We supply robot arms to builders of welding cells, who fit them into their own machines. We need a six-axis arm that carries an arc-welding torch and its cable pack.

1. Volume: 400 arms a year.
2. Load: 15 kg on the tool flange, with its centre of mass up to 80 mm in front of the flange and 60 mm off its axis. Quick moves load the flange with 450 N.
3. Reach: 1.85 m from the base's turning axis to the wrist centre.
4. Speed: at least 150°/s at the three main joints, 320°/s at forearm roll and wrist bend, and 450°/s at the tool.
5. Travel each way: base 160°, forearm roll 155°, wrist bend 105°, tool one full turn.
6. A cable pack up to 45 mm across must reach the torch without swinging outside the upper arm. It must come out without opening any gearing.
7. Tools follow ISO 9409-1-80-6-M8.
8. Our pedestals have three M16 threads, 30 mm deep and 120° apart, on a 520 mm circle. The base with its sockets must stand within 800 × 600 mm.
9. Mass: no more than 325 kg, for the cell builders' cranes.
10. Supply: 400 V, from a separate cabinet, with an average draw of up to 3.4 kW. Protective bonding follows IEC 60204-1.
11. Sealing: IP54 throughout, in a welding shop with dust and spatter.
12. Without power the arm must hold any pose. A fitter must be able to release each joint alone.
13. After six months switched off, it must still know its position.

It will be built in a machine shop that buys castings. The shop can't grind gear teeth, and a part about a metre long doesn't fit its machining centres.

---

**What the load asks of each joint**

I take 15 kg (147 N) at the brief's worst place. That is 135 + 80 mm ahead of the wrist centre and 60 mm aside, so 223 mm from it. The link masses are my budget: lower arm 45 kg, arm housing 32, forearm 16, tilting member 4.

| Axis | Static need, arm level | Rated / peak | Motor and ratio |
|---|---|---|---|
| 2 | about 1,100 N m | 1,225 / 3,000 | 11 N m, 141:1 |
| 3 | about 310 N m | 400 / 1,000 | 4 N m, 126:1 |
| 4 | about 48 N m | 80 / 200 | 1.3 N m, 67:1 |
| 5 | about 38 N m | 43 / 119 | 0.8 N m, 77:1 |
| 6 | 147 × 0.06 = 9 N m | 15 / 40 | 0.8 N m, 54.7:1 |

Axis 1 carries no weight, only inertia: about 250 kg m² at full stretch, with its own gears and rotor counted in. Its 2,450 N m peak reaches 175°/s (3.05 rad/s) in 250 × 3.05 / 2,450 = 0.31 s.

**1. Reach from three lengths**

The shoulder stands 150 mm out, the lower arm is 900 long, and the wrist lies 786 ahead of and 150 above the elbow axis. 150 + 900 + √(786² + 150²) = 1,850 mm.

**2. The cable pack goes through the upper arm**

A pack beside a solid forearm would swing out as the forearm rolls. So axis 4 is a steel tube with a 50 mm bore, open at the rear above the elbow. Ahead of it the pack lies beside the forearm's beam, on the roll axis, and goes through the 50 mm bore of the tool flange.

This settles the wrist. It is held from one side, so the other side stays open to the pack. Its gears keep at least 25 mm away from the pack's centre line.

**3. The wrist motors ride in the forearm**

The alternative is to leave them behind the elbow and drive the wrist through nested tubes. The axis 4 tube is already 63 mm outside. Two more, with 5 mm walls and 2 mm gaps, come to 91 mm, more than the outside of the 90 mm bearings that now carry it. So motors 5 and 6 sit in the forearm, and their leads cross axis 4.

Those leads form one rolling loop between a slippery skin on the tube (64 mm) and a nylon drum (103 mm bore). A sliding stop lets the forearm roll 176° each way and protects the loop.

**4. No balancer at the shoulder**

A spring or gas balancer would relieve axis 2, but it adds mass, pivots and a part that wears. The reducer carries the 1,100 N m alone with a tenth to spare, so I leave the balancer out. Eighteen M10 screws on a 72 mm radius join the reducer to the arm. At 27 kN each and a friction of 0.12 they hold 18 × 27 × 0.12 × 0.072 = 4.2 kN m, above the 3 kN m peak.

**5. The middle of axis 1 belongs to the wiring**

A motor on the axis would block the way up. It stands 125 mm behind, and drives a hollow reducer through 26 and 99 teeth: 35.75 × 99/26 = 136:1. Two bushes hold the harnesses on the axis, 388 mm apart, so half a turn twists them by 180 / 0.388 = 464° a metre.

The stop pin swings 24° each way on a trunnion. That lets axis 1 pass 180° in both directions, which a fixed pin and lug can't.

**6. Iron below, aluminium above**

Base, frame and lower arm are ductile iron. In the same outline an aluminium arm would bend about 2.4 times as far. From the elbow on, mass costs torque at axes 2 and 3, so those castings are A356.

**7. Gears without flank grinding**

- Axes 1 to 3 use bought cycloidal reducers. The hypoid and mitre sets of the wrist are bought too.
- Seven small or lightly loaded gears are 16MnCr5, hobbed, case-hardened and ground on their seats. Axis 5's pinion keeps 1.5 mm over its keyway. At the motor's peak of 2.4 N m the key presses with 2.4 / 0.005 = 480 N; even if this wall alone held it, that would be 480 / (1.5 × 8) = 40 N/mm².
- The three wheels of axes 4 and 6 would go out of round in a quench. They are 42CrMo4, tempered to 38 HRC first and hobbed last, on their ground bores. At its peak, axis 4's wheel takes 200 / 0.071 = 2.8 kN on 18 mm of width; its flanks must be calculated before release, and nitrided if they fall short.
- The mitre pair limits axis 6: 15 N m × 19/77 = 3.7 N m. Quick moves ask 450 × 0.06 × 19/77 = 6.7 N m, which its maker must confirm as a peak; the controller must then hold axis 6 to 27 of its 40 N m.

**8. Holding and remembering**

Every motor has a spring brake. At axis 2 it holds 16 × 141 = 2,256 N m, twice the need. Six buttons at the base release the brakes one by one, fed with 24 V from the cabinet. Resolvers sit on the motor shafts, and a battery keeps their turn counts: 2,400 mAh / 0.3 mA = 8,000 h.

**9. Outer wiring**

Two bundles go round the frame, up the lower arm between clamps, and over the elbow into the arm housing. M5 screws on bare faces carry the bonding wires across axes 1 to 4.

**Making, at 400 a year**

- Large housings and covers: sand cast, milled and painted. 400 a year doesn't carry dies for castings of this size.
- Lower arm: roughed on the router. Both reducer faces are ground in one holding, then the pilots; a jig in the pilots guides the drilling.
- Casings of motors 1 and 2: ribbed 6063 extrusion, sawn and bored through. Their shields are milled from plate.
- Shafts, tube, flanges and spacers: turned; the seats for bearings and seals are ground.
- Flat covers, straps and brackets: laser-cut. Gaskets: cut from NBR sheet.
- Loop drum and cable liner: turned from nylon tube. Arm pad: printed in PA12.
- Bought: reducers, bevel sets, small motors, brakes, resolvers, bearings, seals, couplings and sockets.

**Assembly and service**

1. Build motors 1 and 2 on the bench.
2. Put reducer 1 with its wheel into the frame. Lower the frame over the cable sleeve, and screw it on from inside the base.
3. Fit both motors and reducer 2, then the lower arm.
4. Build the arm housing with axes 3 and 4, and screw it to the lower arm.
5. Shim the wrist's gear sets on the bench, and slide the wrist into the forearm. Clamp the rear coupling through the hatch.
6. Hold the forearm and cable cover 110 mm off, lay the loop, and close both.
7. Lay the harness, fit boards and covers, fill with oil, calibrate, and test the brakes.

Motor 4 comes out with its gear case shut. The cable pack draws out once the torch is off.

**Check against the brief**

1. Volume: the processes suit 400 a year; cost is not costed.
2. Load: met at rest by calculation, with little to spare. Axis 5 also bears the reaction of the tool's drive, so with the load 60 mm to the side it needs 147 × (0.215 + 0.06 × 19/77) + 4 = 38 of its 43 N m. Still missed by a little in quick moves: 450 N is three times the load's weight, and 450 × (0.215 + 0.06 × 19/77) + 3 × 4 = 115 N m. A spur pair of 19 and 45 teeth would give axis 5 a peak of only 110, so it has 18 and 46, for 110 × (46/18) / (45/19) = 119 N m at 334°/s. But the hypoid set hasn't been checked for that peak. Until its maker confirms it, the controller must hold axis 5 to 110 N m, and accelerate more gently with the load that far out. The 119 N m leave 3% over a need that rests on a budget mass, so axis 5's torque must also be measured before the controller's limit is lifted. Axis 2 keeps its tenth only if the links keep to their budget masses. The whole arm is estimated 19 kg over budget, so the links' share must be worked out first. Castings and bearings are to be tested.
3. Reach: met, 1,850 mm.
4. Speed: drives laid out for 175°/s at the main joints, 360 at forearm roll, 334 at wrist bend and 500 at the tool; to be tested under load.
5. Travel: met for each joint alone, at 180°, 175°, 120° and 400°. The shoulder's forward lean is limited to about 123° over the connector box, and the controller must guard that.
6. Cable pack: met for size, with a 50 mm bore; how far the pack bulges at a fully bent wrist is to be tested.
7. Tool flange: met, with the standard's bolt pattern and its rim of 100 mm. A rim of 94 mm would save about 0.1 kg, but tools could then centre only in the bore.
8. Floor: met. The two guide bushings end 0.5 mm inside the feet; if they stood 12 mm out below, two of the pedestal's threads would need a 25 mm counterbore. The bolts alone place the base, so an exchanged arm has to be measured in again. The bolts reach 27 mm into the pedestal; the base takes about 704 × 513 mm with its sockets.
9. Mass: the budget is 273 kg. A piece-by-piece estimate gives about 292 kg, still below 325; to be weighed.
10. Supply: to be tested. Axis 2 at rated torque and full speed gives 1,225 × 3.05 = 3.7 kW, so 3.4 kW holds only as an average. Bonding wires reach as far as the forearm. Beyond the wrist joint the current must pass through bearings and gears, so the resistance there is to be measured. An oil film can break that path, but the arm has no motor or wire beyond that joint that could make the flange live. The torch's cables do pass through it, so if the measurement fails, the wrist needs a sliding earth contact, which isn't in the model yet. The torch must be insulated from the flange, or stray welding current could burn the wrist's bearings and the bonding wires behind them.
11. IP54: to be tested. The casing joints of motors 1 and 2, the joints of reducer 1 to the base and of the tool flange's housing to the tilting member, the forearm's rear cover and its joints to the axis 4 tube and the wrist are drawn without gasket or O-ring, and need flange sealant.
12. Holding: met by calculation; the brakes are tested on every arm. Release: met for five joints, with the cabinet's 24 V on. A released shoulder or elbow falls, so the arm must be slung beforehand. Missed for wrist bend, which also turns the tool by about a quarter of its angle (19/77), as the tool's drive crosses that joint. Only a different wrist would part the two, so I ask the buyer: may the tool turn along while a fitter bends the wrist by hand?
13. Memory: about 11 months by calculation; to be tested.

Three weak spots stay open. Two outer cable loops flex tighter than is usual, at the shoulder and the elbow (as on radii of about 38 and 42 mm, against 49), and need wider loops, then a life test. Axes 4 and 6 keep about 2 minutes of arc of play each in their last gears alone. No output has an encoder, so the controller can't see that play. At axis 4 it can reach 0.06 mm at the teeth, which moves the load by 223 × 0.06 / 71 = 0.19 mm, and a torch tip farther out by more; the buyer must say whether the welds allow that.

Three answers hold up the release of the model that follows: that of the hypoid set's maker on the 119 N m, that of the mitre pair's on the 6.7 N m, and the buyer's on the wrist and the play. So does the calculation of axis 4's wheel. A wrist that parts bend and tool isn't drawn in it.

design.py (build123d, millimetres) builds the pieces and their assembly, and ends with product, the parts list, where each made piece names the folder of its shop programs. Its other words: bodies: what moves as one, the first standing still; joins: how the copies of a body hold; joints: a tree, each at 0 in the pose drawn; holds_by: the pair that keeps a setting, or hand, or load; stops: copies that meet at the end of a range; couples: gears, screws, belts and cables; followers: pushed along until they touch; order: each copy with the way it comes from, and how far; show: about six seconds of the product at work; stands: false if it is held, hung or bolted down; mounted: what a wall, door or bench holds; pushed: stays until it is moved on; yearly: how many are made in a year; spec: the ratings, loads, sizes and flows of such a product; drives: what moves each axis; tools: tool points with their payload; harnesses: wires and cables with their ends, holds and runs, cut to length; tolerances: datums, sizes and fits that matter, by piece. Part 1 of 5:

FILE: design.py
"""Six-axis welding robot with a hollow upper arm and wrist: 15 kg payload, 1.85 m reach."""

import math
from collections import namedtuple
from functools import cache

from build123d import *


# Outlines are lists of corners (u, v, radius), or of wheels (u, v, radius) that a belt runs round, anticlockwise;
# a wheel with a negative radius presses the belt in. Turned pieces are (start, outer steps, inner steps), a step (d, up to).

# The castings' small inside corners are drawn sharp; the pattern maker fills them to R 3

# ---- Axes
SHOULDER_X, SHOULDER_Z = 150, 445
LOWER_ARM, ELBOW_OFFSET, FOREARM, WRIST_TO_FLANGE = 900, 150, 786, 135
POSE = {1: 0, 2: -31, 3: 52, 4: 0, 5: -111, 6: 0}
RANGE = {1: (-180, 180), 2: (-95, 155), 3: (-180, 75), 4: (-175, 175), 5: (-120, 120), 6: (-400, 400)}
PROCESS_BORE = 50

# ---- Fits and shop sizes
DRAFT, STOCK = 1.5, 2.5
PRESS, FIRM, SHRINK, HOT, SLIP, LEAD_IN = 0.02, 0.03, 0.05, 0.08, 0.04, 0.5
SHIM, NIP = 0.5, 0.1  # a clamped bearing ring stands proud of its seat by the nip
REGISTER = 0.03  # play of the pilots
SOFT_PRESS = 0.2  # plastics and rubber in metal
RING_FIT = 0.01  # bearing seats: shafts k5, housings N7
FLOATING = 0.02  # play of an outer ring that slides in its seat, G7
EDGE_BREAK = 0.3  # on the open edges of the castings' machined faces; they are drawn square
GASKET, GASKET_GAP = 1, 0.8  # free and squeezed
CORD, CORD_GROOVE = 2.5, (3, 2)  # O-rings in joint faces: the groove's width and depth
CENTRE = [(0, 0)]
PITCH = {3: 0.5, 4: 0.7, 5: 0.8, 6: 1, 8: 1.25, 10: 1.5, 12: 1.75, 16: 1.5, 20: 1.5}  # M16 and M20: the fine threads of sockets
PLUG_THREAD = (10, 1)  # DIN 908: M10 x 1
CLEARANCE = {3: 3.4, 4: 4.5, 5: 5.5, 6: 6.6, 8: 9, 10: 11}
CAP_HEAD = {3: (5.5, 2.5), 4: (7, 3), 5: (8.5, 4), 6: (10, 5), 8: (13, 6), 10: (16, 8)}  # ISO 4762: head, key

# ---- Base
BASE_PARTING, BASE_TOP, BASE_CEILING, BASE_REAR = 6, 150, 124, -300
BASE_DRUM = [(0, BASE_PARTING), (218, BASE_PARTING), (215, 100, 6), (196, 128, 6), (112, 134, 12), (99, BASE_TOP + STOCK), (0, BASE_TOP + STOCK)]
BASE_ROOM = [(0, 0), (178, 0), (178, 24, 4), (201, 30, 6), (199, 94, 8), (186, 113, 8), (98, 118, 6), (94, 121.5, 4), (26, 121.5, 4), (25, 160), (0, 160)]
FOOT_ANGLES, FLOOR_CIRCLE, FLOOR_HOLE, FOOT_SEAT = (0, 120, 240), 260, 18.5, 40
FLOOR_BOLT, FLOOR_WASHER = 70, 3  # ISO 4017 M16, ISO 7089
FOOT_PLAN = [(160, -71, 8), (255, -71, 10), (289, -12, 20), (289, 12, 20), (255, 71, 10), (160, 71, 8)]
FOOT_RIBS = [(30, (140, 259, -66, 66, 6)), (133, (140, 195, -63.5, 63.5, 6))]
FOOT_POCKET, FOOT_TOP, FOOT_SOLE = (186, 330, -48, 48, 24), 42, 26
PRY_NOTCHES, PRY_NOTCH_R = [(x, way * y, way * a) for x, y, a in ((228, 71, 90), (278, 32, 30)) for way in (1, -1)], 8
DECK_LUG, DECK_LUG_TOP, DECK_LUG_ANGLES, STOP_CIRCLE = (158, 192, -14, 14, 5), 143, (18, 42, 66, 90, 114, 138), 176
BASE_STOP = [(120, (-208, -156, -27, 27, 3)), (172, (-208, -160, -6, 6, 3))]  # the stop pin swings against it
DECK_RIB = [(120, (90, 180, -7.5, 7.5)), (140, (90, 166, -6.5, 6.5)), (149, (90, 112, -6, 6))]
FEED_RIB, FEED_RIB_Z = (96, 156, -8, 8, 4), 111  # each rib goes on under the deck, so that its lug is fed as it freezes
BASE_BOX, BASE_BOX_TOP, BASE_WAIST = (BASE_REAR - STOCK - 3, -204, -131, 131, 12), 190, (-240, -140, -126, 126, 12)
BASE_TUNNEL = [((-108, 108, 24, 174, 12), BASE_REAR - 12, -224), ((-100, 100, 28, 104, 12), -240, -150)]
BOX_SCREWS = [(y, z) for y in (-117, 117) for z in (36, 100, 164)]
BOTTOM_SEAT, BOTTOM_COVER_R, BOTTOM_SCREW_R, BOTTOM_SCREW_COUNT, SHEET = 10, 197, 188, 30, 2
BASE_CLIP = (-120, 21, 55)
BUSHING = (0.5, [(25 + SHRINK, 15)], [(FLOOR_HOLE - 1.5, 15)])  # it ends inside the foot, so that the pedestal needs no counterbore
SLEEVE_D, SLEEVE_COLLAR = 58, 70
SLEEVE = (BASE_TOP - 5, [(SLEEVE_COLLAR + SHRINK, BASE_TOP), (SLEEVE_D, 307)], [(50, 307)])
# Both trunks are held on axis 1 itself, by a bush under the base's deck and one in the hood. They twist in braid over the 388 between them, inside a liner:
# 464 degrees a metre, where the thickest cable (3.2) bears 560
LINER = (110, [(46, SLEEVE[0] - 3), (57, SLEEVE[0]), (49.4, 306)], [(40, 306)])
TRUNK_PLATE, TRUNK_PLATE_TOP, TRUNK_POSTS = [(0, -45, 11), (0, 0, 28), (0, 45, 11), (0, 0, 28)], 55, [(0, -45), (0, 45)]

# ---- Connector box
BOX_END, PANEL, PLATE = -382, 5, 3
BOX_OUTLINE = (-127, 127, 12, 188, 14)
BOX_ROOM = (-108, 108, 21, 179, 10)
BOX_RIB, BOX_RIB_Y = [(-11, 0, 4), (-5, 7, 4), (5, 7, 4), (11, 0, 4)], (-39, 39)  # ribs in the long walls take screws that hold the plate's edges on the gasket
RIB_SCREWS = [(y, z) for y in BOX_RIB_Y for z in BOX_ROOM[2:4]]
POWER_SOCKET, POWER_CUTOUT, POWER_SCREWS = (-50, 56), (86, 35), (103, 32)  # Han 16 B bulkhead housing
SIGNAL_SOCKET, BATTERY_AT, BATTERY, EARTH_STUD = (24, 56), (73, 48), (36, 44, 18), (24, 30)
SMB_AT, SMB_SIZE, BRAKE_BOARD_AT, BRAKE_BOARD_SIZE = (-28, 132), (140, 76), (78, 124), (44, 96)
BOARD, BOARD_MARGIN, STANDOFF, BUTTON_PITCH, BUTTON_OFFSET = 1.6, 5, 10, 12, 8

# ---- Frame
FRAME_FOOT, FRAME_DECK, MOTOR1_X, MOTOR1_Z, MOTOR2_Y, REDUCER_FACE = 180, 300, -125, 320, 28, -88
SHOULDER = (SHOULDER_X, SHOULDER_Z)
FRAME_DRUM = [(0, FRAME_FOOT - STOCK), (141, FRAME_FOOT - STOCK), (139, FRAME_DECK - 3, 20), (40, FRAME_DECK + 2), (0, FRAME_DECK + 2)]
FRAME_ROOM = [(0, 170), (100.5, 170), (100.5, 204, 4), (122, 212, 8), (121, 283, 12), (60, 288), (32, 288, 3), (32, 322), (0, 322)]
SLEEVE_BOSS = [(0, 295), (52, 295), (50, 319, 4), (0, 321)]
HOOD_TOP, HOOD_BORE = 470, 36  # a hood on the deck closes the cable way of axis 1
HOOD = (307.5, [(72 + HOT, 313.5), (61, 322), (40, HOOD_TOP)], [(HOOD_BORE, HOOD_TOP)])
PINION_ROOM = [(0, 251), (38, 251, 8), (44, 300, 8), (44, 330), (0, 330)]
MOTOR1_BLOCK = [(-192, MOTOR1_Z + 4.5, 12), (-192, 262, 20), (-160, 238, 20), (-58, 238, 12), (-58, MOTOR1_Z + 4.5, 12)]
MOTOR2_PAD = [(0, 20), (88, 20), (86, MOTOR2_Y + STOCK), (0, MOTOR2_Y + STOCK)]
BARREL_ROOM = [(0, -100), (91.5, -100), (91.5, -58, 4), (106, -50, 8), (106, -6, 14), (80, 6, 8), (44, 8, 3), (44, 40), (0, 40)]
SHOULDER_OUTLINE, SHOULDER_BACK = [(*SHOULDER, 127), (68, 274, 24), (122, 249, 24), (209, 284, 24)], 25
CHIN_FACET = ((222, -36, 266), (0.47, -0.72, -0.53))  # a point on it, and the way it looks
CHEEK, CHEEK_Y = [(70, 274, 24), (122, 252, 24), (207, 286, 24), (220, 335, 24), (70, 335, 24)], 64
CHIN_ROOM, CHIN_SLOT = [(60, 304, 8), (150, 304, 8), (156, 288, 6), (220, 288, 8), (230, 345, 8), (150, 326, 40), (60, 345, 8)], (8, 290, 322, 8)
FRAME_BLEND = 9
BARREL_RIM, BARREL_RIM_Y, BARREL_RIM_PART = (116.5, 124.8), -95, (10, 290, 478, 590, 2)
STOP_BLOCK, STOP_BLOCK_Y = [(8, 340, 7), (50, 340, 30), (121, 327, 7), (121, 276, 7), (96, 276, 12), (8, 322, 7)], -128
TOP_RIB, TOP_PEG = (136, 164, 540, 587, 8), (138, 162, 550, 600, 8)
LIFTING_EYE, LIFTING_HOLE = [(22, 470, 8), (120, 470, 8), (140, 578, 8), (22, 566, 26)], (52, 538, 15)
FRAME_CLAMP, FRAME_CLAMP_Y, FRAME_CLAMP_PAD = (-18, 262), -144, (-68, 32, 245, 279, 9)
SYNC_LUG, SYNC_WINDOW, SYNC_HOLE = (-22, 12, 181, 228, 8), (40, 66, 206, 224, 4), (-1, 194)
REAR_CLIP = (-191, 0, 290)
STOP_PIN_X, STOP_PIN = 180, (156, [(38, 284)])
TRUNNION, TRUNNION_Z, STOP_SWING = (16, 70), 256.7, 24  # the pin swings aside, so that axis 1 passes 180 degrees each way
STOP_POCKET, TRUNNION_SLOT = [(STOP_PIN_X, y, 20.5) for y in (-7.5, 7.5)], (-39.5, 43, -8.2, 8.2, 5)
CHIN_SLOPE, CHIN_FACE_Z = 22, 246
STOP_PLATE, STOP_PLATE_SCREWS = (-40, 54, -33, 33, 6), [(38, -21), (38, 21), (-30, -24), (-30, 24)]
STOP_PLATE_PAD = (-42, 46, -STOCK, 14, 2)
STOP_PLATE_SLOT = (-22.6, 21.1, -27.5, 27.5, 14)
FRAME_PLUGS, FILL_PLUG, DRAIN_PLUG = [(150, 520), (150, 370)], (296.5, (-30, 100)), (137, (0, 222))

# ---- Cycloidal reducers: z = 0 is the case's mounting face, and the output looks along +z. Insides
Reducer = namedtuple("Reducer", "radius flange pilot tail output face case_screw case_circle sink carrier_screw carrier_circle bore")
REDUCER1 = Reducer(122, 17, 206, 60, 190, 30, 8, 113, 0, 10, 78, 78)
REDUCER2 = Reducer(114, 58, 188, 30, 176, 60, 8, 104, 9, 10, 72, 30)
REDUCER3 = Reducer(80, 30, 124, 28, 116, 32, 6, 72, 5, 8, 48, 24)
PILOT_GROOVE, SLEEVE_GROOVE, RING_GROOVE = 6, 20, (2.7, 1.6)  # their places; width and depth for a cord of 2, ISO 3601-2
CASE2_PLUG = (-61, 38)  # a flush drain plug: angle, height

# ---- Motors 1 and 2: z = 0 is the flange's face, and the shaft looks along -z. Insides
MOTOR_SIDE, MOTOR_NOTCH, MOTOR_PILOT, MOTOR_CIRCLE, STATOR_D = 125, 41, 95, 72.5, 100
CASING_START, CASING_END, CAP_START, CAP_END, SHIELD_SPIGOT = 16, 196, 208, 255, 3
GROOVES, GROOVE_WIDTH, GROOVE_DEPTH = (7, 13, 19, 25, 31, 37), 3, 2.5
MOTOR_TIES = [(x, y) for x in (-30, 30) for y in (-52, 52)]
# The rear shield carries brake and resolver, so it has screws and a dowel of its own, and stays fast when the cap is off
SHIELD_SCREWS, SHIELD_SEAT, SHIELD_DOWEL = [(y, x) for x, y in MOTOR_TIES], 202.5, 56
BRAKE_SPAN, BRAKE_D, BRAKE_CIRCLE, RESOLVER_SPAN, RESOLVER_D = (155, 193), 80, 35, (210, 226), 52
# The rated 11 N m ask 15 kPa of the rotor's skin, where a shut motor gives 16 for long; the stator has tooth coils, with short ends
STACK, WINDINGS, AIR_GAP_D = (32, 142), (22, 152), 66
STATOR_LEAD, BRAKE_LEAD = (-44, 0), (-31, 17)
STATOR_SHRINK = 0.1  # the casing goes on hot, and a dowel through its wall takes the torque
CAP_ROOM = [(40, -18, 16), (40, 18, 16), (0, 20, 26), (-40, 18, 16), (-40, -18, 16), (0, -20, 26)]
CAP_SOCKETS, CAP_SOCKET_X = {20: (-15, 232), 16: (17, 232)}, 61
SHAFT_END, SHAFT_SHOULDER = -64, -40
KEYS = {"Key": (6, 18, 3.5, 2.8), "Axis 3 key": (5, 16, 3, 2.3), "Mitre key": (4, 12, 2.5, 1.8),
        "Small key": (3, 8, 1.8, 1.4)}  # DIN 6885 A: width, length, depth in the shaft and in the hub
MOTOR_KEY, SERVO3_KEY, SERVO5_KEY = ("Key", 20, -52), ("Axis 3 key", 16, -19), ("Small key", 10, -21)  # key, shaft, middle
CROSS_KEY, TILT_KEY = ("Mitre key", 12, 68), ("Mitre key", 12, 20)
MOTOR_SHAFT = (SHAFT_END, [(20 + FIRM, SHAFT_SHOULDER), (23, -6), (25 + RING_FIT, 19), (31, STACK[0]), (28 + FIRM, STACK[1]), (26, 165),
                           (24 + FIRM, BRAKE_SPAN[1]), (20 + RING_FIT, CAP_START), (16, 211), (12 + PRESS, RESOLVER_SPAN[1])])

# ---- Bought servo motors
Servo = namedtuple("Servo", "side length flange pilot circle screw shaft reach")
SERVO3 = Servo(100, 180, 12, 80, 57.5, 8, 16, 30)
SERVO4 = Servo(70, 132, 10, 50, 41, 5, 14, 18)
SERVO5 = Servo(55, 115, 7, 40, 31.5, 4, 10, 26)
SERVO_SOCKETS, SERVO_SOCKET_BACK = [(-9, 10.4, 7.4), (7, 14.4, 5)], 12  # Micro-Fit 2x3 and JST PH 6: place, width, height

# ---- Spur gears
# Axis 4's last mesh has fixed centres, bored in one clamping, and the teeth's thinning gives its backlash: 0.01 to 0.06, about 1.7 minutes of arc.
# Two meshes are set to 0.015 at their tightest place: axis 4's first by shifting its motor, with the gear case shut, and axis 6's (about 2.3 minutes)
# by shifting the flange housing before its dowel holes are reamed
Gear = namedtuple("Gear", "module teeth shift start end thinning", defaults=(0.02,))
PINION1, WHEEL1 = Gear(2, 26, 0, SHAFT_END, SHAFT_SHOULDER, 0.06), Gear(2, 99, 0, 258, 278, 0.06)
PINION4, LAY_WHEEL = Gear(0.8, 13, 0.3, 132, 146), Gear(0.8, 107, -0.3, 134, 144)
LAY_PINION, WHEEL4 = Gear(1.25, 14, 0.3, 154, 176), Gear(1.25, 114, -0.3, 156, 174, 0.03)
PINION5, WHEEL5 = Gear(1, 18, 0.3, 414, 426, 0.03), Gear(1, 46, -0.3, 416, 426, 0.03)
PINION6, WHEEL6 = Gear(1, 19, 0.3, 76, 87), Gear(1, 77, -0.3, 77, 87)
WHEEL1_BORE, WHEEL1_CIRCLE = 72, 44

# ---- Lower arm: the origin lies on axis 2, and z runs to axis 3
ARM_PARTING, ARM_INNER, ARM_ROOF, ARM_ROOF_TILT, ARM_PILOT = -188, -103, -220, 1, 40
# The arm is too long for the machining centre: it is roughed on the router, both reducer faces are then ground in one holding, and the pilots after them
ARM_FACE2, ARM_FACE3 = REDUCER_FACE - REDUCER2.face, REDUCER_FACE - REDUCER3.face
ARM_SEAT2, ARM_SEAT3 = -170, -165
ARM_OUTLINE = [(0, 0, 100), (4070, 620, -4002), (0, LOWER_ARM, 65), (-4070, 620, -4002)]
ARM_RIDGE = [(0, 0, 57), (4040, 520, -3998), (0, LOWER_ARM, 36), (-4040, 520, -3998)]
ARM_RELIEF = [(ARM_FACE2 + STOCK, -120), (ARM_FACE2 + STOCK, 122, 40), (ARM_INNER - 1, 290, 200), (ARM_INNER - 1, 730, 60), (ARM_FACE3 + STOCK, 772, 30),
              (ARM_FACE3 + STOCK, 990), (-60, 990), (-60, -120)]
ARM_RECESSES = [(0, 1, 59, 92, 42, ARM_SEAT2 - 2), (LOWER_ARM, -1, 38, 58, 16, ARM_SEAT3 - 2)]  # axis, way up the arm, hub, rim, reach, floor
ARM_ROOM = [(-46, 22, -208, -172), (0, 47, -210, -172), (56, 47, -210, -172), (110, 78, -209, -172), (170, 73, -208, -150), (300, 68, -206, -113), (480, 60, -204, -113),
            (720, 57, -198, -113), (790, 55, -197, -142), (826, 44, -197, -167), (872, 27, -196, -167), (920, 20, -196, -167)]  # z, half width, y from, to
ARM_OPENINGS = [[(0, 70, 33)], [(0, -36, 10)], [(0, 235, 16), (0, 400, 16)], [(0, 853, 22)], [(0, 903, 10)]]
ARM_WINDOWS = [(-26, 26, 470, 550, 20), (-26, 26, 620, 700, 20)]
ARM_BOSSES, ARM_BOSS_Y = [(x, z) for x in (-50, 50) for z in (225, 415, 615)], -223
ARM_BOSS_BLEND, ARM_NIB, ARM_SPARE_TAP = 4, (56, 71, 882, 896, 3), (-207, (0, 742))
ARM_CLAMPS, ARM_TIE = [(-220, 168), (-208, 784)], (-211, 455)  # y, z
Damper = namedtuple("Damper", "d high y seats")  # a seat: (x, z), and the angle from z at which the damper stands, square to the block that it meets
DAMPERS = {2: Damper(32, 25, -114, [((60, 131), 113), ((-65, 127), -83)]), 3: Damper(25, 20, -106.5, [((43.6, 802.6), 55), ((-43.6, 802.6), -55)])}
DAMPER_FLOOR, DAMPER_LUG, DAMPER_WEB = 6, 18, 14  # a cast lug backs each damper, and a web joins the two
PAD_AT, PAD_FACE, PAD = (-141, 302), 82, (50, 62, 9)

# ---- Cable clamps
CLAMP, CLAMP_BORES, CLAMP_PITCH, GROMMET_PITCH = (44, 30, 36), (13, 13), 18, 14
STRAP_WIDTH, STRAP_FOOT, STRAP_BEND = 24, 46, 2
STRAP_SCREWS = [(-37, 0), (37, 0)]
FOOT_PLATE, TIE_EYE, TIE_BAND, TIE_HOLE = (98, 36, 6), (7.2, 23), (4.8, 1.2), 6.5  # the tie's eye: radius, height; its band: width, thickness

# ---- Arm housing: the origin lies on axis 4, above axis 3, and x runs to the wrist
ELBOW = (0, -ELBOW_OFFSET)
HOUSING_PARTING, HOUSING_FRONT, GEAR_JOINT, SIDE_JOINT, MOTOR3_Y, MOTOR4_X, GEAR_FLOOR = 100, 120, 150, 172, -30, 112, 124
LAY_AT, MOTOR4_AT, LEAD_WAY = (64, -48), (112, -48), (92, -122)
MOTOR4_SHIFT = 0.3  # room round its pilot, to set the first mesh
# Axis 4's stop: a pin in the wheel pushes a slider 6 degrees along a curved slot, against a buffer, so that the forearm rolls 176 degrees each way
ROLL_STOP_R, ROLL_PIN, ROLL_PIN_TIP, SLIDER_TRAVEL = 58, (10, 16), 178.5, 6
SLIDER, SLIDER_LUG, SLIDER_SPAN, BUFFER = (24, 15), 10, (174.5, 186.9), (16, 7)
HIGH_TUB = [(*ELBOW, 88), (100, -242, 20), (100, -10, 20), (-62, -21, 26)]
LOW_TUB = [(*ELBOW, 87), (100, -241, 19), (100, -60, 19), (-47, -84, 38)]
ELBOW_CHEEK = [(*ELBOW, 84), (100, -222, 15), (100, -42, 15), (-8, -53, 22)]
HIGH_ROOM = [(*ELBOW, 80), (98, -241, 12), (98, -10, 12), (-62, -21, 18)]
LOW_ROOM = [(*ELBOW, 79), (98, -240, 11), (98, -66, 11), (-47, -86, 30)]
SIDE_DOME = [(*ELBOW, 74), (86, -226, 20), (86, -24, 20), (-53, -29, 20)]
GEAR_CASE = [(0, 0, 93), (-30, -106, 22), (147, -155, 22), (147, -12, 22)]
GEAR_ROOM = [(0, 0, 76), (*LAY_AT, 48), (140, -77, 11), (140, -19, 11)]
GEAR_BOSS_ANGLES, GEAR_BOSS_R, GEAR_SCREWS_LOW = (60, 118, 134, 222), 88, [(156, -2), (154, -160), (40, -135)]
ELBOW_PLUG, ELBOW_FILL_PLUG, KEY_HOLE_X = (-82, (-54, -ELBOW_OFFSET)), (118, (-54, -169)), -86.5
ELBOW_LUG, ELBOW_LUG_Y = [(80, 32, 5), (116, 46, 5), (76, 100, 5), (52, 69, 5)], -112
FILL_BOSS_R, FILL_RIB, CASE_NIBS, CASE_NIB_X = 13, [(-64, -166, 4), (-72, -130, 4)], (90, (151, 180)), 138
ENTRY, ENTRY_WINDOW, ENTRY_TOP, GLAND_AT = (-26, 136, -254, -186, 12), (-12, 118, -238, -202, 12), 132, (8, -220)
ENTRY_SCREWS = [(y, z) for y in (-16, 55, 126) for z in (-246, -194)]
GLAND_R, GLAND_CIRCLE, GLAND_FACE = 28, 23, 140.5
GEAR_SEAT, GEAR_ROOF, GEAR_FRONT, NOSE_FRONT, BRACKET_X = 170, 180, 192, 217, 249
COVER_FOOT, COVER_SEAT, COVER_FRONT, COVER_RIM = 194, 264, 274, 3.2
GEAR_BLOCK, COVER_BLOCK = (-91, -76, -41, -22, 3), (-73, -40, -48, -14, 5)
BRACKET_POSTS, NOSE_CLIP = [(-38, -110), (20, -128)], (58, 0)
CABLE_COVER = [(0, 0, 74), (8, -99, -20), (76, -128, 20), (112, -128, 20), (112, -45, 20)]
COVER_SCREWS, COVER_RIBS, COVER_MOUTH = [(-79, 14), (-8, 80), (133, -142), (140, -38)], (-10, -85, 145, 195), 55
V_RING, V_RING_SEAT, V_RING_ROOM = (116, 6.5, 8), 268, 131  # hub, height, fitted width; its lip runs on the forearm's rear cover
BRACKET_PLATE, BRACKET = 6, [(-48, -94, 8), (-58, -200, 6), (54, -200, 6), (52, -146, 10), (28, -118, 10)]
BRACKET_CLAMP, BRACKET_CLAMP_TURN, BRACKET_HOLES = (-14, -170), 25, [(-30, -148), (-35, -160), (40, -190)]
# The tube's two 71913 stand back to back: the outer rings bear on circlips, and two ring nuts clamp the inner ones against a shim, chosen with the rings in their seats, that gives 1.5 kN of preload.
# Their seats (R6) are still tight at 50 K of warmth, and what the rings lose as the seats widen, the case's growing length gives back
TUBE_BEARINGS, TUBE_SEAT, TUBE_REAR, TUBE_D, TUBE_THREADS = (100, 188), 90 - SHRINK, 84, 63, [(65, 93, 100.5), (65, 200.5, 208)]
TUBE = (86, [(TUBE_D, TUBE_THREADS[0][1]), (65, 102.5), (65 + RING_FIT, 113 + SHIM), (71, 148), (78, WHEEL4.start), (74 + HOT, WHEEL4.end), (72, TUBE_BEARINGS[1]),
             (65 + RING_FIT, 198.5), (65, TUBE_THREADS[1][2]), (TUBE_D, 366), (60 + HOT, 398), (58 - SLIP, 412)], [(PROCESS_BORE, 412)])
TUBE_NUT = (0, [(72, 1), (78, 6)], [(65, 6)])
TUBE_COVER = (0.5, 220, 365)  # a slippery skin under the wrist's harness: wall, from, to
# That harness crosses axis 4 as one rolling loop, which is guided between the skin and a drum in the cable cover's mouth, and nowhere meets itself
LOOP_DRUM = (218, [(107, 261), (2 * COVER_MOUTH + SOFT_PRESS, COVER_FRONT), (107, 330)], [(103, 330)])  # the tube's flange and the bundle pass its bore side by side
LOOP_DRUM_NOTCH = (232, (28, 64, -42, 10, 6))  # for the clip and the lead that comes to it
TUBE_BOSS = [(0, TUBE_REAR), (52, TUBE_REAR, 6), (60, 104), (0, 104)]
TUBE_PIN_X, TUBE_PIN_ANGLES, TUBE_PIN = 391, (0, 140, 220), (6, 20)  # ISO 8740
TUBE_FLANGE, STEP_CIRCLE = (366, [(67, 384), (92, 398)], [(61, 370), (60, 398)]), 38

# ---- Forearm, in the arm housing's coordinates
SHELL_REAR, STEP_SEAT, STEP_FACE, BEAM_END, SHELL_WALL = 279, 398, 412, 686, 5
SHELL_ROWS = [(SHELL_REAR - STOCK, 68, 132), (STEP_FACE + 8, 62, 132), (BEAM_END - 6, 54, 131)]  # x, half height, outer side
BEAM_INNER, WEB_END, WEB_INSIDE = 46, 500, 49
BEAM_FLANGE, BEAM_MOUTH = (45, 135, 60, 14), (58, 127, -47, 46, 8)
SHAFT5_AT, MOTOR5_AT, MOTOR6_AT, BULKHEAD_WAY, SHELL_CLIP = (92, -24), (92, 8), (97, 16), (62, -45), (54, 45)
WRIST_SCREWS, WRIST_SIDE_SCREWS, WRIST_DOWELS = [(y, z) for y in (73, 121) for z in (-53, 53)], [(52, -22), (52, 22)], [(97, -53), (97, 53)]
BEAM_BOSSES, STEP_BOSS = {(517, 55): 60, (614, 55): 57}, (399, 412, -57, -40, 4)  # on the beam, above and below, for the process cable's guides
REAR_SCREWS, REAR_MOUTH = [(122, -56), (122, 56), (52, -59), (52, 59)], 114
HATCH, HATCH_FACE, HATCH_SCREWS = [(452, 92, 30), (516, 92, 30)], -63, [(431, 92), (537, 92)]
HATCH_WINDOW = [(458, 92, 20), (510, 92, 20)]
BUSHES = {"Lead bush": ([(17, 0), (14 + SHRINK, 15), (12.5, 24)], [(0, 6)]),  # steps; the bores' places and sizes
          "Gear case bush": ([(28, 0), (24 + HOT, 40), (23, 82)], [(0, 9.5)]),
          "Hood bush": ([(40, 0), (HOOD_BORE + SOFT_PRESS, 16)], [(6, 15), (-9.5, 10)])}
# Motor 6's lead is tied to a bar in the beam. From there it reaches out of the mouth, where it is plugged, and it folds back beside the motor as the wrist goes in
TIE_BAR, TIE_BAR_AT, TIE_BAR_HOLD = [(0, 0, 5), (-1, 34, 3.5)], (610, 62, -40), (-1, 31, -3.2)
# Axis 5's spur gears run in a case of their own, packed with grease; the motor closes it at the rear, a sealed bearing at the front
GREASE_CASE_SPAN, GREASE_CASE_SEAT, GREASE_CASE_R, GREASE_CASE_CIRCLE, WHEEL5_BEARING = (402.5, 450), 409.5, 29.5, 25.5, (430, 445)
EXTENSION_SHAFT = (462, [(10 - RING_FIT, 478), (14, 632), (10 - RING_FIT, 648)])

# ---- Wrist: the origin is the wrist centre. Insides
WRIST_REAR, WRIST_SEAT, WRIST_PARTING, WRIST_INNER, WRIST_JOINT = BEAM_END - FOREARM, -89, 100, 62, 114
WRIST_CASE = [(0, WRIST_INNER - 2), (55, WRIST_INNER - 2, 4), (58, 76, 6), (63, 84, 6), (64, WRIST_PARTING), (63.5, WRIST_JOINT + STOCK), (0, WRIST_JOINT + STOCK)]
WRIST_ROOM = [(0, 50), (37, 50), (38, 79.5), (52, 79.5, 3), (54, 118), (53, 132), (0, 132)]
WRIST_NECK = [(-96, -46.5, 6), (-20, -47.5, 6), (-20, 47.5, 6), (-96, 46.5, 6)]
WRIST_PAD_X, WRIST_LUG, WRIST_LUG_ANGLE, WRIST_PLUG = -87, (-9, 9, 50, 76, 4), 38, (-64, (0, 86))
CAP_ANGLES, CAP_CIRCLE, CAP_PLUG, CAP_PLUG_Y = (25, 85, 183, 245, 315), 66, [(-31, 0)], 169.5
WRIST_CAP = [(0, WRIST_JOINT - STOCK), (63, WRIST_JOINT - STOCK), (62.5, 120, 3), (49.5, 121, 3), (48, 170, 8), (0, 171)]
WRIST_CAP_ROOM = [(0, 96), (43, 96), (44, WRIST_JOINT - STOCK), (42.5, 164, 4), (21, 164, 4), (19.5, 136, 2), (0, 136)]
MAIN_BEARING, RETAINER_CIRCLE, RING5_CIRCLE, RING5_PILOT, RING5_WEB = (67, 77), 49, 27, 40, 81.5
# The axis 5 ring gear lies flat on the tilt arm, and two dowels take its torque. The seal sleeve is ground to length, so that the bearing's inner ring is nipped by 0.01
RING5_SEAT, RING5_DOWEL, RING5_DOWEL_R, RING5_DOWEL_DEPTH = MAIN_BEARING[1] - RING_FIT, (5, 10), 28, 5.5
RETAINER = (MAIN_BEARING[1], [(108, 84)], [(84, 84)])
HYPOID_PINION, RING5_FACE, RING6_FACE, RING6_WEB = 14, 85, 104, 108
HYPOID_TEETH = {5: (2, 60), 6: (4, 54)}  # the pinion's starts, the ring's teeth
# Each hypoid pinion runs in two bearings back to back. A lock nut preloads them, and the shim at the bore's floor sets the mounting distance
# A cone's back face stands proud of its cup: a 30202 of ISO 355 is 11.75 wide, its cone 11 and its cup 10
Pinion = namedtuple("Pinion", "at bearing floor shoulder shim proud cage")
PINIONS = {5: Pinion(SHAFT5_AT, "30202", -59.75, 19, "Pinion shim", 1.75, 32), 6: Pinion(MOTOR6_AT, "7001", -61.5, 16, "Shaft shim", 0, 23)}
CONE_WIDTH = 11
PINION_REAR, PINION_NECK, PINION_SEAL, PINION_TAIL = -102, -110, -118, -135  # the rear outer rings stand out, and centre the lantern
LOCK_NUTS = {5: ("KM2", 25, 21, 5), 6: ("KM1", 22, 17, 4)}  # DIN 981: outside, bearing face, width
LANTERN_SPAN = (-162, WRIST_REAR)
# A slit coupling clamps each of its shafts by an M4 screw, without play: 14 N m, where the peak is 6.1
COUPLING, COUPLING_SLIT, COUPLING_SCREWS, COUPLING_SEAT, COUPLING_X = (10, 29, 32), 1, [(9.5, 8), (9.5, -8)], 3, -137
LANTERN_OUTLINE = [(70, -38, 7.5), (114, -38, 7.5), (119, -6, 6), (119, 38, 6), (75, 38, 6)]
LANTERN_SCREWS, LANTERN_SEAT = [(70, -38), (114, -38), (119, 28), (75, 28)], -120
CROSS_BEARING = (75, 83)
CROSS_SHAFT = (60.5, [(12 + RING_FIT, CROSS_BEARING[1]), (16, 87), (18, RING6_WEB - SHIM), (14 + FIRM, 140), (12 + RING_FIT, 148)])

# ---- Tilting member: the origin is the wrist centre, and x runs to the tool flange. Insides
TILT_INNER, TILT_OUTER, TILT_SHAFT_Y, TILT_REAR, TILT_JOINT, NOSE_END = 32, 61, 48, 68, 88, 119
TILT_OUTLINE = [(0, 0, 50), (72, -22, 10), (72, 22, 10)]
TILT_HEEL, TILT_HEEL_X, TILT_HEEL_HOLES, TILT_PAD = (33, 49, -19, 19, 6), -51, [(41, -10), (41, 10)], (52, 61, -14, 14, 3)
CARRIER_OUTLINE = [(0, 0, 52), (TILT_SHAFT_Y, 0, 19)]
CARRIER_ANGLES, CARRIER_CIRCLE, CARRIER_SINK = (55, 305, 120, 180, 240), 45.5, 5  # the last three screws are sunk
TILT_COVER = [(-29, -10, 7), (-7, -26, 10), (23, -24, 10), (36, -21, 8), (36, 21, 8), (23, 24, 10), (-7, 26, 10), (-29, 10, 7)]
TILT_WINDOW, TILT_COVER_SEAT = [(0, 0, 23.5), (20.8, -15, 6), (20.8, 15, 6)], 28
TILT_COVER_SCREWS = [(x, way * z) for x, z in ((-29, 10), (-7, 29), (8, 29), (23, 27), (37, 21)) for way in (1, -1)]
SEAL_SLEEVE = (TILT_OUTER, [(75, MAIN_BEARING[0])], [(70, MAIN_BEARING[0])])  # the tilt seal's track
MITRE = (1.5, 24, 8, 26.5)  # module, teeth, face width, mounting distance
TILT_BEARINGS = {"6801": 27, "6001": 61}  # the larger takes the mitre gear's thrust, against a circlip
TILT_SPACER = (32, [(14.5, TILT_BEARINGS["6001"])], [(12.2, TILT_BEARINGS["6001"])])
# A ring nut clamps wheel, bearings and spacer on the tool flange; the spacer is ground to give the preload
FLANGE_BEARINGS, FLANGE_THREAD, FINE_PITCH = (90, 103), (58, 72, 77.5), 1
FLANGE_SHAFT = (65, [(55, FLANGE_THREAD[1]), (FLANGE_THREAD[0], 79.5), (59 + SHRINK, 90.5), (60 + PRESS, 113), (65, 114), (70, NOSE_END + 1), (100, WRIST_TO_FLANGE)],
                [(PROCESS_BORE, WRIST_TO_FLANGE)])
FLANGE_SPACER = (100, [(65, FLANGE_BEARINGS[1])], [(60.2, FLANGE_BEARINGS[1])])
FLANGE_NUT = (FLANGE_THREAD[1], [(67, WHEEL6.start)], [(FLANGE_THREAD[0], WHEEL6.start)])
TOOL_CIRCLE = 40  # the holes of ISO 9409-1-80-6-M8; a tool centres in the standard's bore of 50 H7 or on its rim of 100

# ---- Standard parts: bore, outside, width
BEARINGS = {"6205-2RS": (25, 52, 15), "6204": (20, 47, 14), "6001": (12, 28, 8), "6801": (12, 21, 5), "30202": (15, 35, 11.75), "7001": (12, 28, 8),
            "71913": (65, 90, 13), "71812": (60, 78, 10), "SX011814": (70, 90, 10), "61814": (70, 90, 10)}
SEALS = {"Motor seal": (25, 40, 7), "Sleeve seal": (SLEEVE_D, 72, 8), "Tube seal": (TUBE_D, 80, 9), "Tilt seal": (75, 83, 4),
         "Flange front seal": (70, 78, 5), "Flange rear seal": (55, 63, 5), "Pinion seal": (10, 24, 7)}
O_RINGS = {"Axis 1 O-ring": (202, 2), "Axis 2 O-ring": (184, 2), "Axis 3 O-ring": (120, 2), "Motor O-ring": (101, 3), "Motor 3 O-ring": (86, 2), "Motor 4 O-ring": (56, 2),
           "Motor 5 O-ring": (35, CORD), "Pinion 5 O-ring": (35, 1.5), "Pinion 6 O-ring": (28, 1.5), "Sleeve O-ring": (SLEEVE_D, 2), "Wrist O-ring": (115, CORD)}
# Bore, outside, thickness. Shims are chosen at assembly, to set end play, preload and the gears' mounting distances
SHIMS = {"Motor shim": (37, 47, SHIM), "Shaft shim": (20, 28, SHIM), "Tube shim": (65.1, 72, SHIM), "Pinion shim": (PINIONS[5].cage, 35, SHIM), "Mitre shim": (12.1, 14.5, SHIM),
         "Axis 6 ring shim": (14.1, 20, SHIM)}
RINGS = {**SHIMS, "Earth washer": (4.3, 9, 0.5), "Bonding washer": (5.3, 10, 0.5), "Pad sleeve": (6.2, 8, 4), "Pad washer": (6.4, 12, 1.6)}
CIRCLIPS = {"Tilt circlip": (28, 29.4, 1.2, 2.9), "Wheel circlip": (52, 55, 2, 4.7), "Tube circlip": (90, 93.5, 3, 7.6)}  # DIN 472: bore, groove, thickness, width
CLIPS = {"Trunk clip": ((15, 10), 21, 6), "Rear clip": (CLAMP_BORES, 24, 6), "Lead clip": ((9.5,), 14, 4)}  # bores, from the screw, screw

MOTOR_WIRE = {1: ("AWG14", 8), 2: ("AWG14", 8), 3: ("0.75 mm2 PTFE", 3.5), 4: ("0.5 mm2 PTFE", 1.5), 5: ("0.5 mm2 PTFE", 1), 6: ("0.5 mm2 PTFE", 1)}  # size, amps
HOSE = "black conduit 10"
BONDING = {"Base": ("-X", -222.4, [(y, 135) for y in (-30, 0, 30, -60)]), "Connector box": ("-X", -322, [(-94, 100)]),  # the way the face looks, its level, the studs
           "Frame": ("+Y", 23.4, [(75, 508), (61, 486), (54, 462)]), "Lower arm": ("-Y", -217.5, [(-27, 262)]),
           "Arm housing": ("+Y", 140, [(62, -228), (34, -222)]), "Forearm": ("-X", 391, [(110, -37)])}
BONDING_DEPTH, BASE_BONDING_DEPTH = 13, 10  # the base's holes stay blind in its outer wall
BONDING_STOCK, BOX_EARTH_LUG, HOUSING_EARTH_LUG = 1.6, (-114, -84, 90, 110, 5), [(34, -222, 9), (34, -234, 9), (62, -240, 9), (62, -228, 9)]
BRAKE_AMPS = {1: 0.75, 2: 0.75, 3: 0.5, 4: 0.4, 5: 0.3, 6: 0.3}
POWER_LENGTHS = (280, 155, 412, 105, 230, 270, 460, 302, 438, 287, 329, 565, 140, 90, 125, 290, 62)
SIGNAL_LENGTHS = (285, 155, 412, 80, 315, 265, 450, 308, 460, 287, 329, 576, 140, 110, 125, 270, 77)
WRIST_LENGTHS = (122, 122, 175, 180, 500, 40, 115, 130, 82, 85, 212, 120, 130)
LOOP_RADIUS, LOOP_LEGS, LOOP_SPAN = 44, 157, (224, 368)  # the loop across axis 4; its legs reach to this angle


# ---- Sketches and features


def top(z):
    """Sketch plane with the coordinates x, y."""
    return Plane.XY.offset(z)


def side(y):
    """Sketch plane with the coordinates x, z."""
    return Plane.XZ.offset(-y)


def front(x):
    """Sketch plane with the coordinates y, z."""
    return Plane.YZ.offset(x)


def polar(radius, angles, centre=(0, 0)):
    return [(centre[0] + radius * math.cos(math.radians(a)), centre[1] + radius * math.sin(math.radians(a))) for a in angles]


def ring(radius, count, start=0, centre=(0, 0)):
    return polar(radius, [start + 360 * k / count for k in range(count)], centre)


def disc(radius, centre=(0, 0)):
    return [(*centre, radius)]


def oblong(u0, u1, v0, v1, radius=0):
    return rounded([(u0, v0, radius), (u1, v0, radius), (u1, v1, radius), (u0, v1, radius)])


def rounded(corners):
    """The wheels of a polygon with rounded corners."""
    corners = [(*c, 0)[:3] for c in corners]
    if sum(a[0] * b[1] - a[1] * b[0] for a, b in zip(corners, corners[1:] + corners[:1])) < 0:
        corners.reverse()
    wheels = []
    for before, (u, v, r), after in zip(corners[-1:] + corners, corners, corners[1:] + corners[:1]):
        back, on = Vector(before[0] - u, before[1] - v).normalized(), Vector(after[0] - u, after[1] - v).normalized()
        turn = on.cross(back).Z
        centre = Vector(u, v) + (back + on) * (r / abs(turn) if r else 0)
        wheels.append((centre.X, centre.Y, math.copysign(r, turn)))
    return wheels


def inset(wheels, by):
    return [(u, v, r - by) for u, v, r in wheels]


def slanted(wheels, at, angle):
    """An outline moved to a place, and turned so that its v leans by the angle toward u."""
    s, c = math.sin(math.radians(angle)), math.cos(math.radians(angle))
    return [(at[0] + u * c + v * s, at[1] - u * s + v * c, r) for u, v, r in wheels]


def sketch(plane, wheels):
    """The face inside a belt round the wheels."""
    if len(wheels) == 1:
        u, v, r = wheels[0]
        return plane * Face(Wire.make_circle(r, Plane((u, v, 0))))
    pairs = list(zip(wheels, wheels[1:] + wheels[:1]))
    ways = [math.atan2(b[1] - a[1], b[0] - a[0]) + math.asin((a[2] - b[2]) / math.dist(a[:2], b[:2])) for a, b in pairs]

    def touch(wheel, way):
        return wheel[0] + wheel[2] * math.sin(way), wheel[1] - wheel[2] * math.cos(way)

    edges = []
    for k, (a, b) in enumerate(pairs):
        if a[2]:
            wrap = (ways[k] - ways[k - 1]) % math.copysign(math.tau, a[2])
            edges.append(Edge.make_three_point_arc(touch(a, ways[k - 1]), touch(a, ways[k - 1] + wrap / 2), touch(a, ways[k])))
        edges.append(Edge.make_line(touch(a, ways[k]), touch(b, ways[k])))
    return plane * Face(Wire(edges))


def prism(view, wheels, start, end):
    return Solid.extrude(sketch(view(start), wheels), view(end).origin - view(start).origin)


def lofted(view, sections, edges=(0, 0)):
    """A ruled loft through sections (level, wheels), with the edges of its first and last face rounded."""
    solid = Solid.make_loft([sketch(view(level), wheels).outer_wire() for level, wheels in sections], ruled=True)
    for (level, _), radius in zip((sections[0], sections[-1]), edges):
        if radius:
            solid = solid.fillet(radius, [e for e in solid.edges() if abs(view(level).to_local_coords(e @ 0.5).Z) < 1e-4])
    return solid


def pad(view, wheels, root, tip, edge=0, draft=DRAFT):
    """A drafted extrusion that narrows from root to tip, where its edge is rounded."""
    return lofted(view, [(root, wheels), (tip, inset(wheels, abs(tip - root) * math.tan(math.radians(draft))))], (0, edge))


def parted(view, wheels, start, parting, end, edges=(0, 0)):
    """An extrusion that is drafted both ways from a parting plane."""
    return lofted(view, [(level, inset(wheels, abs(level - parting) * math.tan(math.radians(DRAFT)))) for level in (start, parting, end)], edges)


VIEW = {"X": front, "Y": side, "Z": top}
WAY = {sign + axis: Vector(*[int(sign + "1") * (axis == a) for a in "XYZ"]) for sign in "+-" for axis in "XYZ"}


def seat(way, level, at=(0, 0)):
    """A place on a face that looks the given way; its z stands out of the face."""
    plane = VIEW[way[1]](level)
    return Location(Plane(plane.from_local_coords(tuple(at)), x_dir=plane.x_dir, z_dir=WAY[way]))


def spun(corners, axis="Z", at=(0, 0)):
    """A solid of revolution from the corners (radius, level, rounding) of its half section."""
    return seat("+" + axis, 0, at) * Solid.revolve(sketch(Plane.XZ, rounded(corners)), 360, Axis.Z)


def blended(body, limb, radius):
    """Two solids joined, with a fillet along the seam."""
    joined = body.fuse(limb).solid()
    return joined.fillet(radius, new_edges(body, limb, combined=joined))


def stepped(start, steps, inward):
    """The points (radius, z) along the steps of a shaft (inward -1) or a bore (+1), with a chamfer on each outer edge."""
    points, radii = [], [d / 2 for d, _ in steps]
    for k, (r, z0, z1) in enumerate(zip(radii, [start] + [z for _, z in steps], [z for _, z in steps])):
        first, last = [min(LEAD_IN, max(0, (radii[n] - r) * inward)) if 0 <= n < len(steps) else LEAD_IN for n in (k - 1, k + 1)]
        points += [(r + inward * first, z0), (r, z0 + first), (r, z1 - last), (r + inward * last, z1)]
    return [p for p, q in zip(points, [(-1, -1)] + points) if math.dist(p, q) > 1e-6]


def half_section(start, outer, inner=()):
    inside = stepped(start, inner, 1) if inner else [(0, start), (0, outer[-1][1])]
    return sketch(Plane.XZ, rounded(stepped(start, outer, -1) + inside[::-1]))


# Machined features: the tool comes from the side that "way" names, and "level" is the face's coordinate.
Cut = namedtuple("Cut", "kind way level at d depth rise cored pitch", defaults=(0, 0, 0, 0, 0))


def faced(way, level, wheels, rise=6):
    """An open face."""
    return Cut("face", way, level, wheels, rise=rise)


def pocketed(way, floor, wheels, rise=5):
    return Cut("pocket", way, floor, wheels, rise=rise)


def spigot(way, floor, at, d, clear, rise):
    """All is cut away between the diameters d and clear."""
    return Cut("spigot", way, floor, at, d, rise=rise, cored=clear)


def bored(way, level, at, d, depth, cored=0):
    """A seat with a lead-in, H7, or N7 for a bearing; cored is the hole that is there before."""
    return Cut("bore", way, level, at, d, depth, cored=cored)


def grooved(way, level, wheels):
    """The groove for an O-ring, along a belt."""
    return Cut("groove", way, level, wheels, *CORD_GROOVE)


def back_faced(way, level, at, d, depth, through):
    """A seat on the far side of a wall, cut through its bore."""
    return Cut("back", way, level, at, d, depth, cored=through)


def circlip_groove(name, floor, at, way="+X"):
    bore, groove, thick, _ = CIRCLIPS[name]
    return back_faced(way, floor + WAY[way].X * (thick + 0.1), [at], groove, thick + 0.1, bore)


def sunk(way, floor, at, d, rise=5):
    """Spot faces and counterbores."""
    return Cut("sink", way, floor, at, d, rise=rise)


def drilled(way, level, at, d, depth):
    return Cut("drill", way, level, at, d, depth)


def tapped(way, level, at, d, depth):
    return Cut("tap", way, level, at, d, depth, pitch=PITCH[d])


def oil_port(way, level, at, depth):
    d, pitch = PLUG_THREAD
    return Cut("tap", way, level, at, d, depth, pitch=pitch)

def bonding_boss(name, root):
    way, level, [at] = BONDING[name]
    return pad(VIEW[way[1]], disc(7, at), root, level + math.copysign(BONDING_STOCK, level - root), draft=3)


def bonding_seats(name):
    return sunk(*BONDING[name], 14)


def bonding_taps(name):
    return tapped(*BONDING[name], 5, BASE_BONDING_DEPTH if name == "Base" else BONDING_DEPTH)


def cutters(cut):
    """What a machined feature takes away."""
    r, point = cut.d / 2, math.tan(math.radians(20))
    if cut.kind in ("face", "pocket"):
        return [prism(VIEW[cut.way[1]], cut.at, cut.level, cut.level + int(cut.way[0] + "1") * cut.rise)]
    if cut.kind == "groove":
        outer, inner = [prism(VIEW[cut.way[1]], inset(cut.at, by), cut.level, cut.level - int(cut.way[0] + "1") * cut.depth) for by in (-r, r)]
        return [outer - inner]
    if cut.kind == "slot":  # an arc about the origin, between two places
        first, second = [Vector(p) for p in cut.at]
        with BuildSketch(VIEW[cut.way[1]](cut.level), mode=Mode.PRIVATE) as slot:
            SlotArc(Edge.make_three_point_arc(first, (first + second).normalized() * first.length, second), cut.d)
        return [Solid.extrude(slot.sketch.face(), -WAY[cut.way] * cut.depth)]
    if cut.kind == "spigot":
        corners = [(r, 0), (cut.cored / 2, 0), (cut.cored / 2, cut.rise), (r, cut.rise)]
    elif cut.kind in ("bore", "lead"):
        corners = [(0, 0), (r + LEAD_IN, 0), (r, -LEAD_IN), (r, -cut.depth)]
        corners += [(0, -cut.depth)] if cut.d > 12 else [(r - 0.1, -cut.depth), (r - 0.1, -cut.depth - 0.6), (0, -cut.depth - 0.6 - (r - 0.1) * point)]
    elif cut.kind in ("sink", "back"):
        corners = [(0, -cut.depth), (r, -cut.depth), (r, cut.rise), (0, cut.rise)]
    elif cut.kind == "drill":
        corners = [(0, 1), (r, 1), (r, -cut.depth), (0, -cut.depth - r * point)]
    else:
        core, deep = r - cut.pitch / 2, cut.depth + 2 * cut.pitch
        corners = [(0, 1), (r, 1), (r, -cut.depth), (core, -cut.depth), (core, -deep), (0, -deep - core * point)]
    tool = spun(corners)
    return [seat(cut.way, cut.level, at) * tool for at in cut.at]


def machine(cuts, place=Location()):
    """Cuts the features out of the part that is being built."""
    add([place * tool for cut in cuts for tool in cutters(cut)], mode=Mode.SUBTRACT)


def pierced(wheels, *holes):
    """A flat blank; each set of holes is (places, diameter)."""
    return Face(sketch(Plane.XY, wheels).outer_wire(), [sketch(Plane.XY, disc(d / 2, p)).outer_wire() for at, d in holes for p in at])


# ---- Base

CASE1_SCREWS, CARRIER1_SCREWS = ring(REDUCER1.case_circle, 20, 9), ring(REDUCER1.carrier_circle, 16)
CASE2_SCREWS = polar(REDUCER2.case_circle, [group + step for group in range(0, 360, 60) for step in (-15, -5, 5, 15)])
CASE3_SCREWS = ring(REDUCER3.case_circle, 16)
CARRIER2_SCREWS = polar(REDUCER2.carrier_circle, [*range(165, 376, 15), 75, 90, 105])
CARRIER3_SCREWS = polar(REDUCER3.carrier_circle, [*range(2, 179, 22), 259, 281])
FLOOR_HOLES, BOTTOM_SCREWS = polar(FLOOR_CIRCLE, FOOT_ANGLES), ring(BOTTOM_SCREW_R, BOTTOM_SCREW_COUNT)
LUG_ANGLES = [sign * a for a in DECK_LUG_ANGLES for sign in (1, -1)]


def about(centre, points):
    return [(centre[0] + u, centre[1] + v) for u, v in points]


def four(width, height, centre=(0, 0)):
    return about(centre, [(u * width / 2, v * height / 2) for u, v in ((1, 1), (-1, 1), (-1, -1), (1, -1))])


def centred(width, height, radius=0, centre=(0, 0)):
    return rounded([(*p, radius) for p in four(width, height, centre)])


BASE_CUTS = [
    *[faced("-Z", 0, disc(FOOT_SOLE + 5, p)) for p in FLOOR_HOLES],
    pocketed("-Z", BOTTOM_SEAT, disc(BOTTOM_COVER_R + 1)),
    sunk("-Z", BASE_CEILING, CARRIER1_SCREWS, 18),
    drilled("-Z", 0, FLOOR_HOLES, FLOOR_HOLE, FOOT_TOP + 2),
    bored("-Z", 0, FLOOR_HOLES[1:], 25, 15, FLOOR_HOLE),
    tapped("-Z", BASE_CLIP[2], [BASE_CLIP[:2]], 6, 14),
    tapped("-Z", TRUNK_PLATE_TOP, TRUNK_POSTS, 6, 14),
    faced("+Z", BASE_TOP, disc(110)),
    bored("+Z", BASE_TOP, CENTRE, SLEEVE_COLLAR, 5, 50),
    pocketed("+Z", LINER[1][0][1], disc(29), 3),
    drilled("+Z", BASE_TOP, CARRIER1_SCREWS, CLEARANCE[10], 28),
    tapped("+Z", DECK_LUG_TOP, polar(STOP_CIRCLE, LUG_ANGLES), 12, 16),
    sunk("+Z", FOOT_SEAT, FLOOR_HOLES, 36),
    faced("-X", BASE_REAR, oblong(-140, 140, 0, 200), 8),
    tapped("-X", BASE_REAR, BOX_SCREWS, 6, 16),
    bonding_seats("Base"),
]
BOTTOM_LEAD = Cut("lead", "-Z", BASE_PARTING, CENTRE, 2 * (BOTTOM_COVER_R + 1), BOTTOM_SEAT - BASE_PARTING)
BOTTOM_TAPS = tapped("-Z", BOTTOM_SEAT, BOTTOM_SCREWS, 5, 10)


@cache
def base_outside():
    with BuildPart() as foot:
        add(pad(top, rounded(FOOT_PLAN), BASE_PARTING, FOOT_TOP, 3))
        add(lofted(top, [(z, oblong(*plan)) for z, plan in FOOT_RIBS], (0, 3)))
        add(pad(top, disc(FOOT_SOLE, (FLOOR_CIRCLE, 0)), BASE_PARTING, -STOCK, draft=5))
        add([Pos(x, y, BASE_PARTING - 1) * Rot(Z=a) * prism(front, disc(PRY_NOTCH_R), -6, 6) for x, y, a in PRY_NOTCHES], mode=Mode.SUBTRACT)
    with BuildPart() as lug:
        add(pad(top, oblong(*DECK_LUG), 120, DECK_LUG_TOP, 2, draft=3))
        add(lofted(top, [(z, oblong(*plan)) for z, plan in DECK_RIB]))
    with BuildPart() as base:
        add(spun(BASE_DRUM))
        add([Rot(Z=a) * foot.part for a in FOOT_ANGLES])
        add([Rot(Z=a) * lug.part for a in LUG_ANGLES])
        add([Rot(Z=a) * pad(top, oblong(*FOOT_POCKET), BASE_TOP, FOOT_TOP, 5) for a in FOOT_ANGLES], mode=Mode.SUBTRACT)
        add(pad(top, oblong(*BASE_BOX), BASE_PARTING, BASE_BOX_TOP, 6, draft=1.1))
        add(pad(top, oblong(*BASE_WAIST), BASE_PARTING, 122, 6))
        add(lofted(top, [(z, oblong(*plan)) for z, plan in BASE_STOP]))
    return base.part


@cache
def base_room():
    with BuildPart() as room:
        add(spun(BASE_ROOM))
        add([Rot(Z=a) * prism(top, inset(oblong(*FOOT_POCKET), -14), 0, BASE_TOP) for a in FOOT_ANGLES], mode=Mode.SUBTRACT)
        add([prism(front, oblong(*section), start, end) for section, start, end in BASE_TUNNEL])
        add([Rot(Z=a) * pad(top, oblong(*FEED_RIB), BASE_CEILING, FEED_RIB_Z, 2, draft=3) for a in LUG_ANGLES], mode=Mode.SUBTRACT)
        add(pad(top, disc(11, BASE_CLIP[:2]), BASE_CEILING, BASE_CLIP[2]), mode=Mode.SUBTRACT)
        add([pad(top, disc(11, at), BASE_CEILING, TRUNK_PLATE_TOP) for at in TRUNK_POSTS], mode=Mode.SUBTRACT)
    return room.part


def make_base():
    with BuildPart() as base:
        add(base_outside())
        add(base_room(), mode=Mode.SUBTRACT)
        machine(BASE_CUTS + [BOTTOM_TAPS, BOTTOM_LEAD, bonding_taps("Base")])
    return base.part


def make_bottom_cover():
    with BuildPart() as cover:
        extrude(pierced(disc(BOTTOM_COVER_R), (BOTTOM_SCREWS, 6)), SHEET)
    return cover.part


def make_guide_bushing():
    with BuildPart() as bushing:
        revolve(half_section(*BUSHING), Axis.Z)
    return bushing.part


def make_cable_sleeve():
    with BuildPart() as sleeve:
        revolve(half_section(*SLEEVE), Axis.Z)
    return sleeve.part


def make_cable_liner():
    with BuildPart() as liner:
        revolve(half_section(*LINER), Axis.Z)
    return liner.part


TRUNK_PLATE_HOLES = [(TRUNK_POSTS, 7), (CENTRE, HOOD_BORE)]


def make_trunk_plate():
    with BuildPart() as plate:
        extrude(pierced(TRUNK_PLATE, *TRUNK_PLATE_HOLES), PANEL)
    return plate.part


BOX_CAST = (BOX_END + GASKET_GAP - STOCK, BASE_REAR - GASKET_GAP + STOCK)
CONNECTOR_BOX_CUTS = [
    faced("+X", BASE_REAR - GASKET_GAP, inset(oblong(*BOX_OUTLINE), -5)),
    faced("-X", BOX_END + GASKET_GAP, inset(oblong(*BOX_OUTLINE), -5)),
    bonding_seats("Connector box"),
    bonding_taps("Connector box"),
    drilled("-X", BOX_END, BOX_SCREWS, 7.5, BASE_REAR - BOX_END + 1),
    tapped("-X", BOX_END + GASKET_GAP, RIB_SCREWS, 4, 10),
]


def box_window():
    left, right, low, high, corner = BOX_ROOM
    lower = [(left, low, corner), *[(y + u, low + v, r) for y in BOX_RIB_Y for u, v, r in BOX_RIB], (right, low, corner)]
    return rounded(lower + [(-y, low + high - z, r) for y, z, r in lower])


def connector_box_outside():
    return pad(front, oblong(*BOX_OUTLINE), *BOX_CAST[::-1], draft=1.1)


def connector_box_room():
    return pad(front, inset(box_window(), -1), *BOX_CAST) - pad(front, oblong(*BOX_EARTH_LUG), BOX_CAST[1], BONDING["Connector box"][1] - BONDING_STOCK)


def make_connector_box():
    with BuildPart() as box:
        add(connector_box_outside())
        add(connector_box_room(), mode=Mode.SUBTRACT)
        machine(CONNECTOR_BOX_CUTS)
    return box.part


def board_holes(size, centre=(0, 0)):
    return four(size[0] - 2 * BOARD_MARGIN, size[1] - 2 * BOARD_MARGIN, centre)


STANDOFFS = board_holes(SMB_SIZE, SMB_AT) + board_holes(BRAKE_BOARD_SIZE, BRAKE_BOARD_AT)
BATTERY_SCREWS = ring(BATTERY[0] / 2 + 6, 2, 0, BATTERY_AT)
MEMBRANE = centred(18, 6 * BUTTON_PITCH + 6, 4)
BUTTONS = [(BUTTON_OFFSET, (k - 2.5) * BUTTON_PITCH) for k in range(6)]


def make_connector_plate():
    with BuildPart() as plate:
        extrude(pierced(inset(oblong(*BOX_OUTLINE), 2), (BOX_SCREWS, 7), (RIB_SCREWS, 5), (STANDOFFS, 4.2), (about(BRAKE_BOARD_AT, BUTTONS), 9),
                        ([SIGNAL_SOCKET], 20.2), (four(*POWER_SCREWS, POWER_SOCKET) + BATTERY_SCREWS + [EARTH_STUD], 4)), PANEL)
        extrude(sketch(Plane.XY, centred(*POWER_CUTOUT, 2, POWER_SOCKET)), PANEL, mode=Mode.SUBTRACT)
    return plate.part


def make_button_membrane():
    with BuildPart() as membrane:
        extrude(sketch(Plane.XY, MEMBRANE), 1)
    return membrane.part


def make_measurement_board():
    with BuildPart() as board:
        extrude(pierced(centred(*SMB_SIZE), (board_holes(SMB_SIZE), 3.2)), BOARD)
    return board.part


def make_brake_release_board():
    with BuildPart() as board:
        extrude(pierced(centred(*BRAKE_BOARD_SIZE), (board_holes(BRAKE_BOARD_SIZE), 3.2)), BOARD)
    return board.part


# ---- Frame


def plug_seat(way, level, at, wall=25):
    """For a DIN 908 screw plug."""
    port = oil_port(way, level, [at], 19)
    return sunk(way, level, [at], 16), port, drilled(way, level, [at], port.d - port.pitch, wall)


MOTOR1 = (MOTOR1_X, 0)
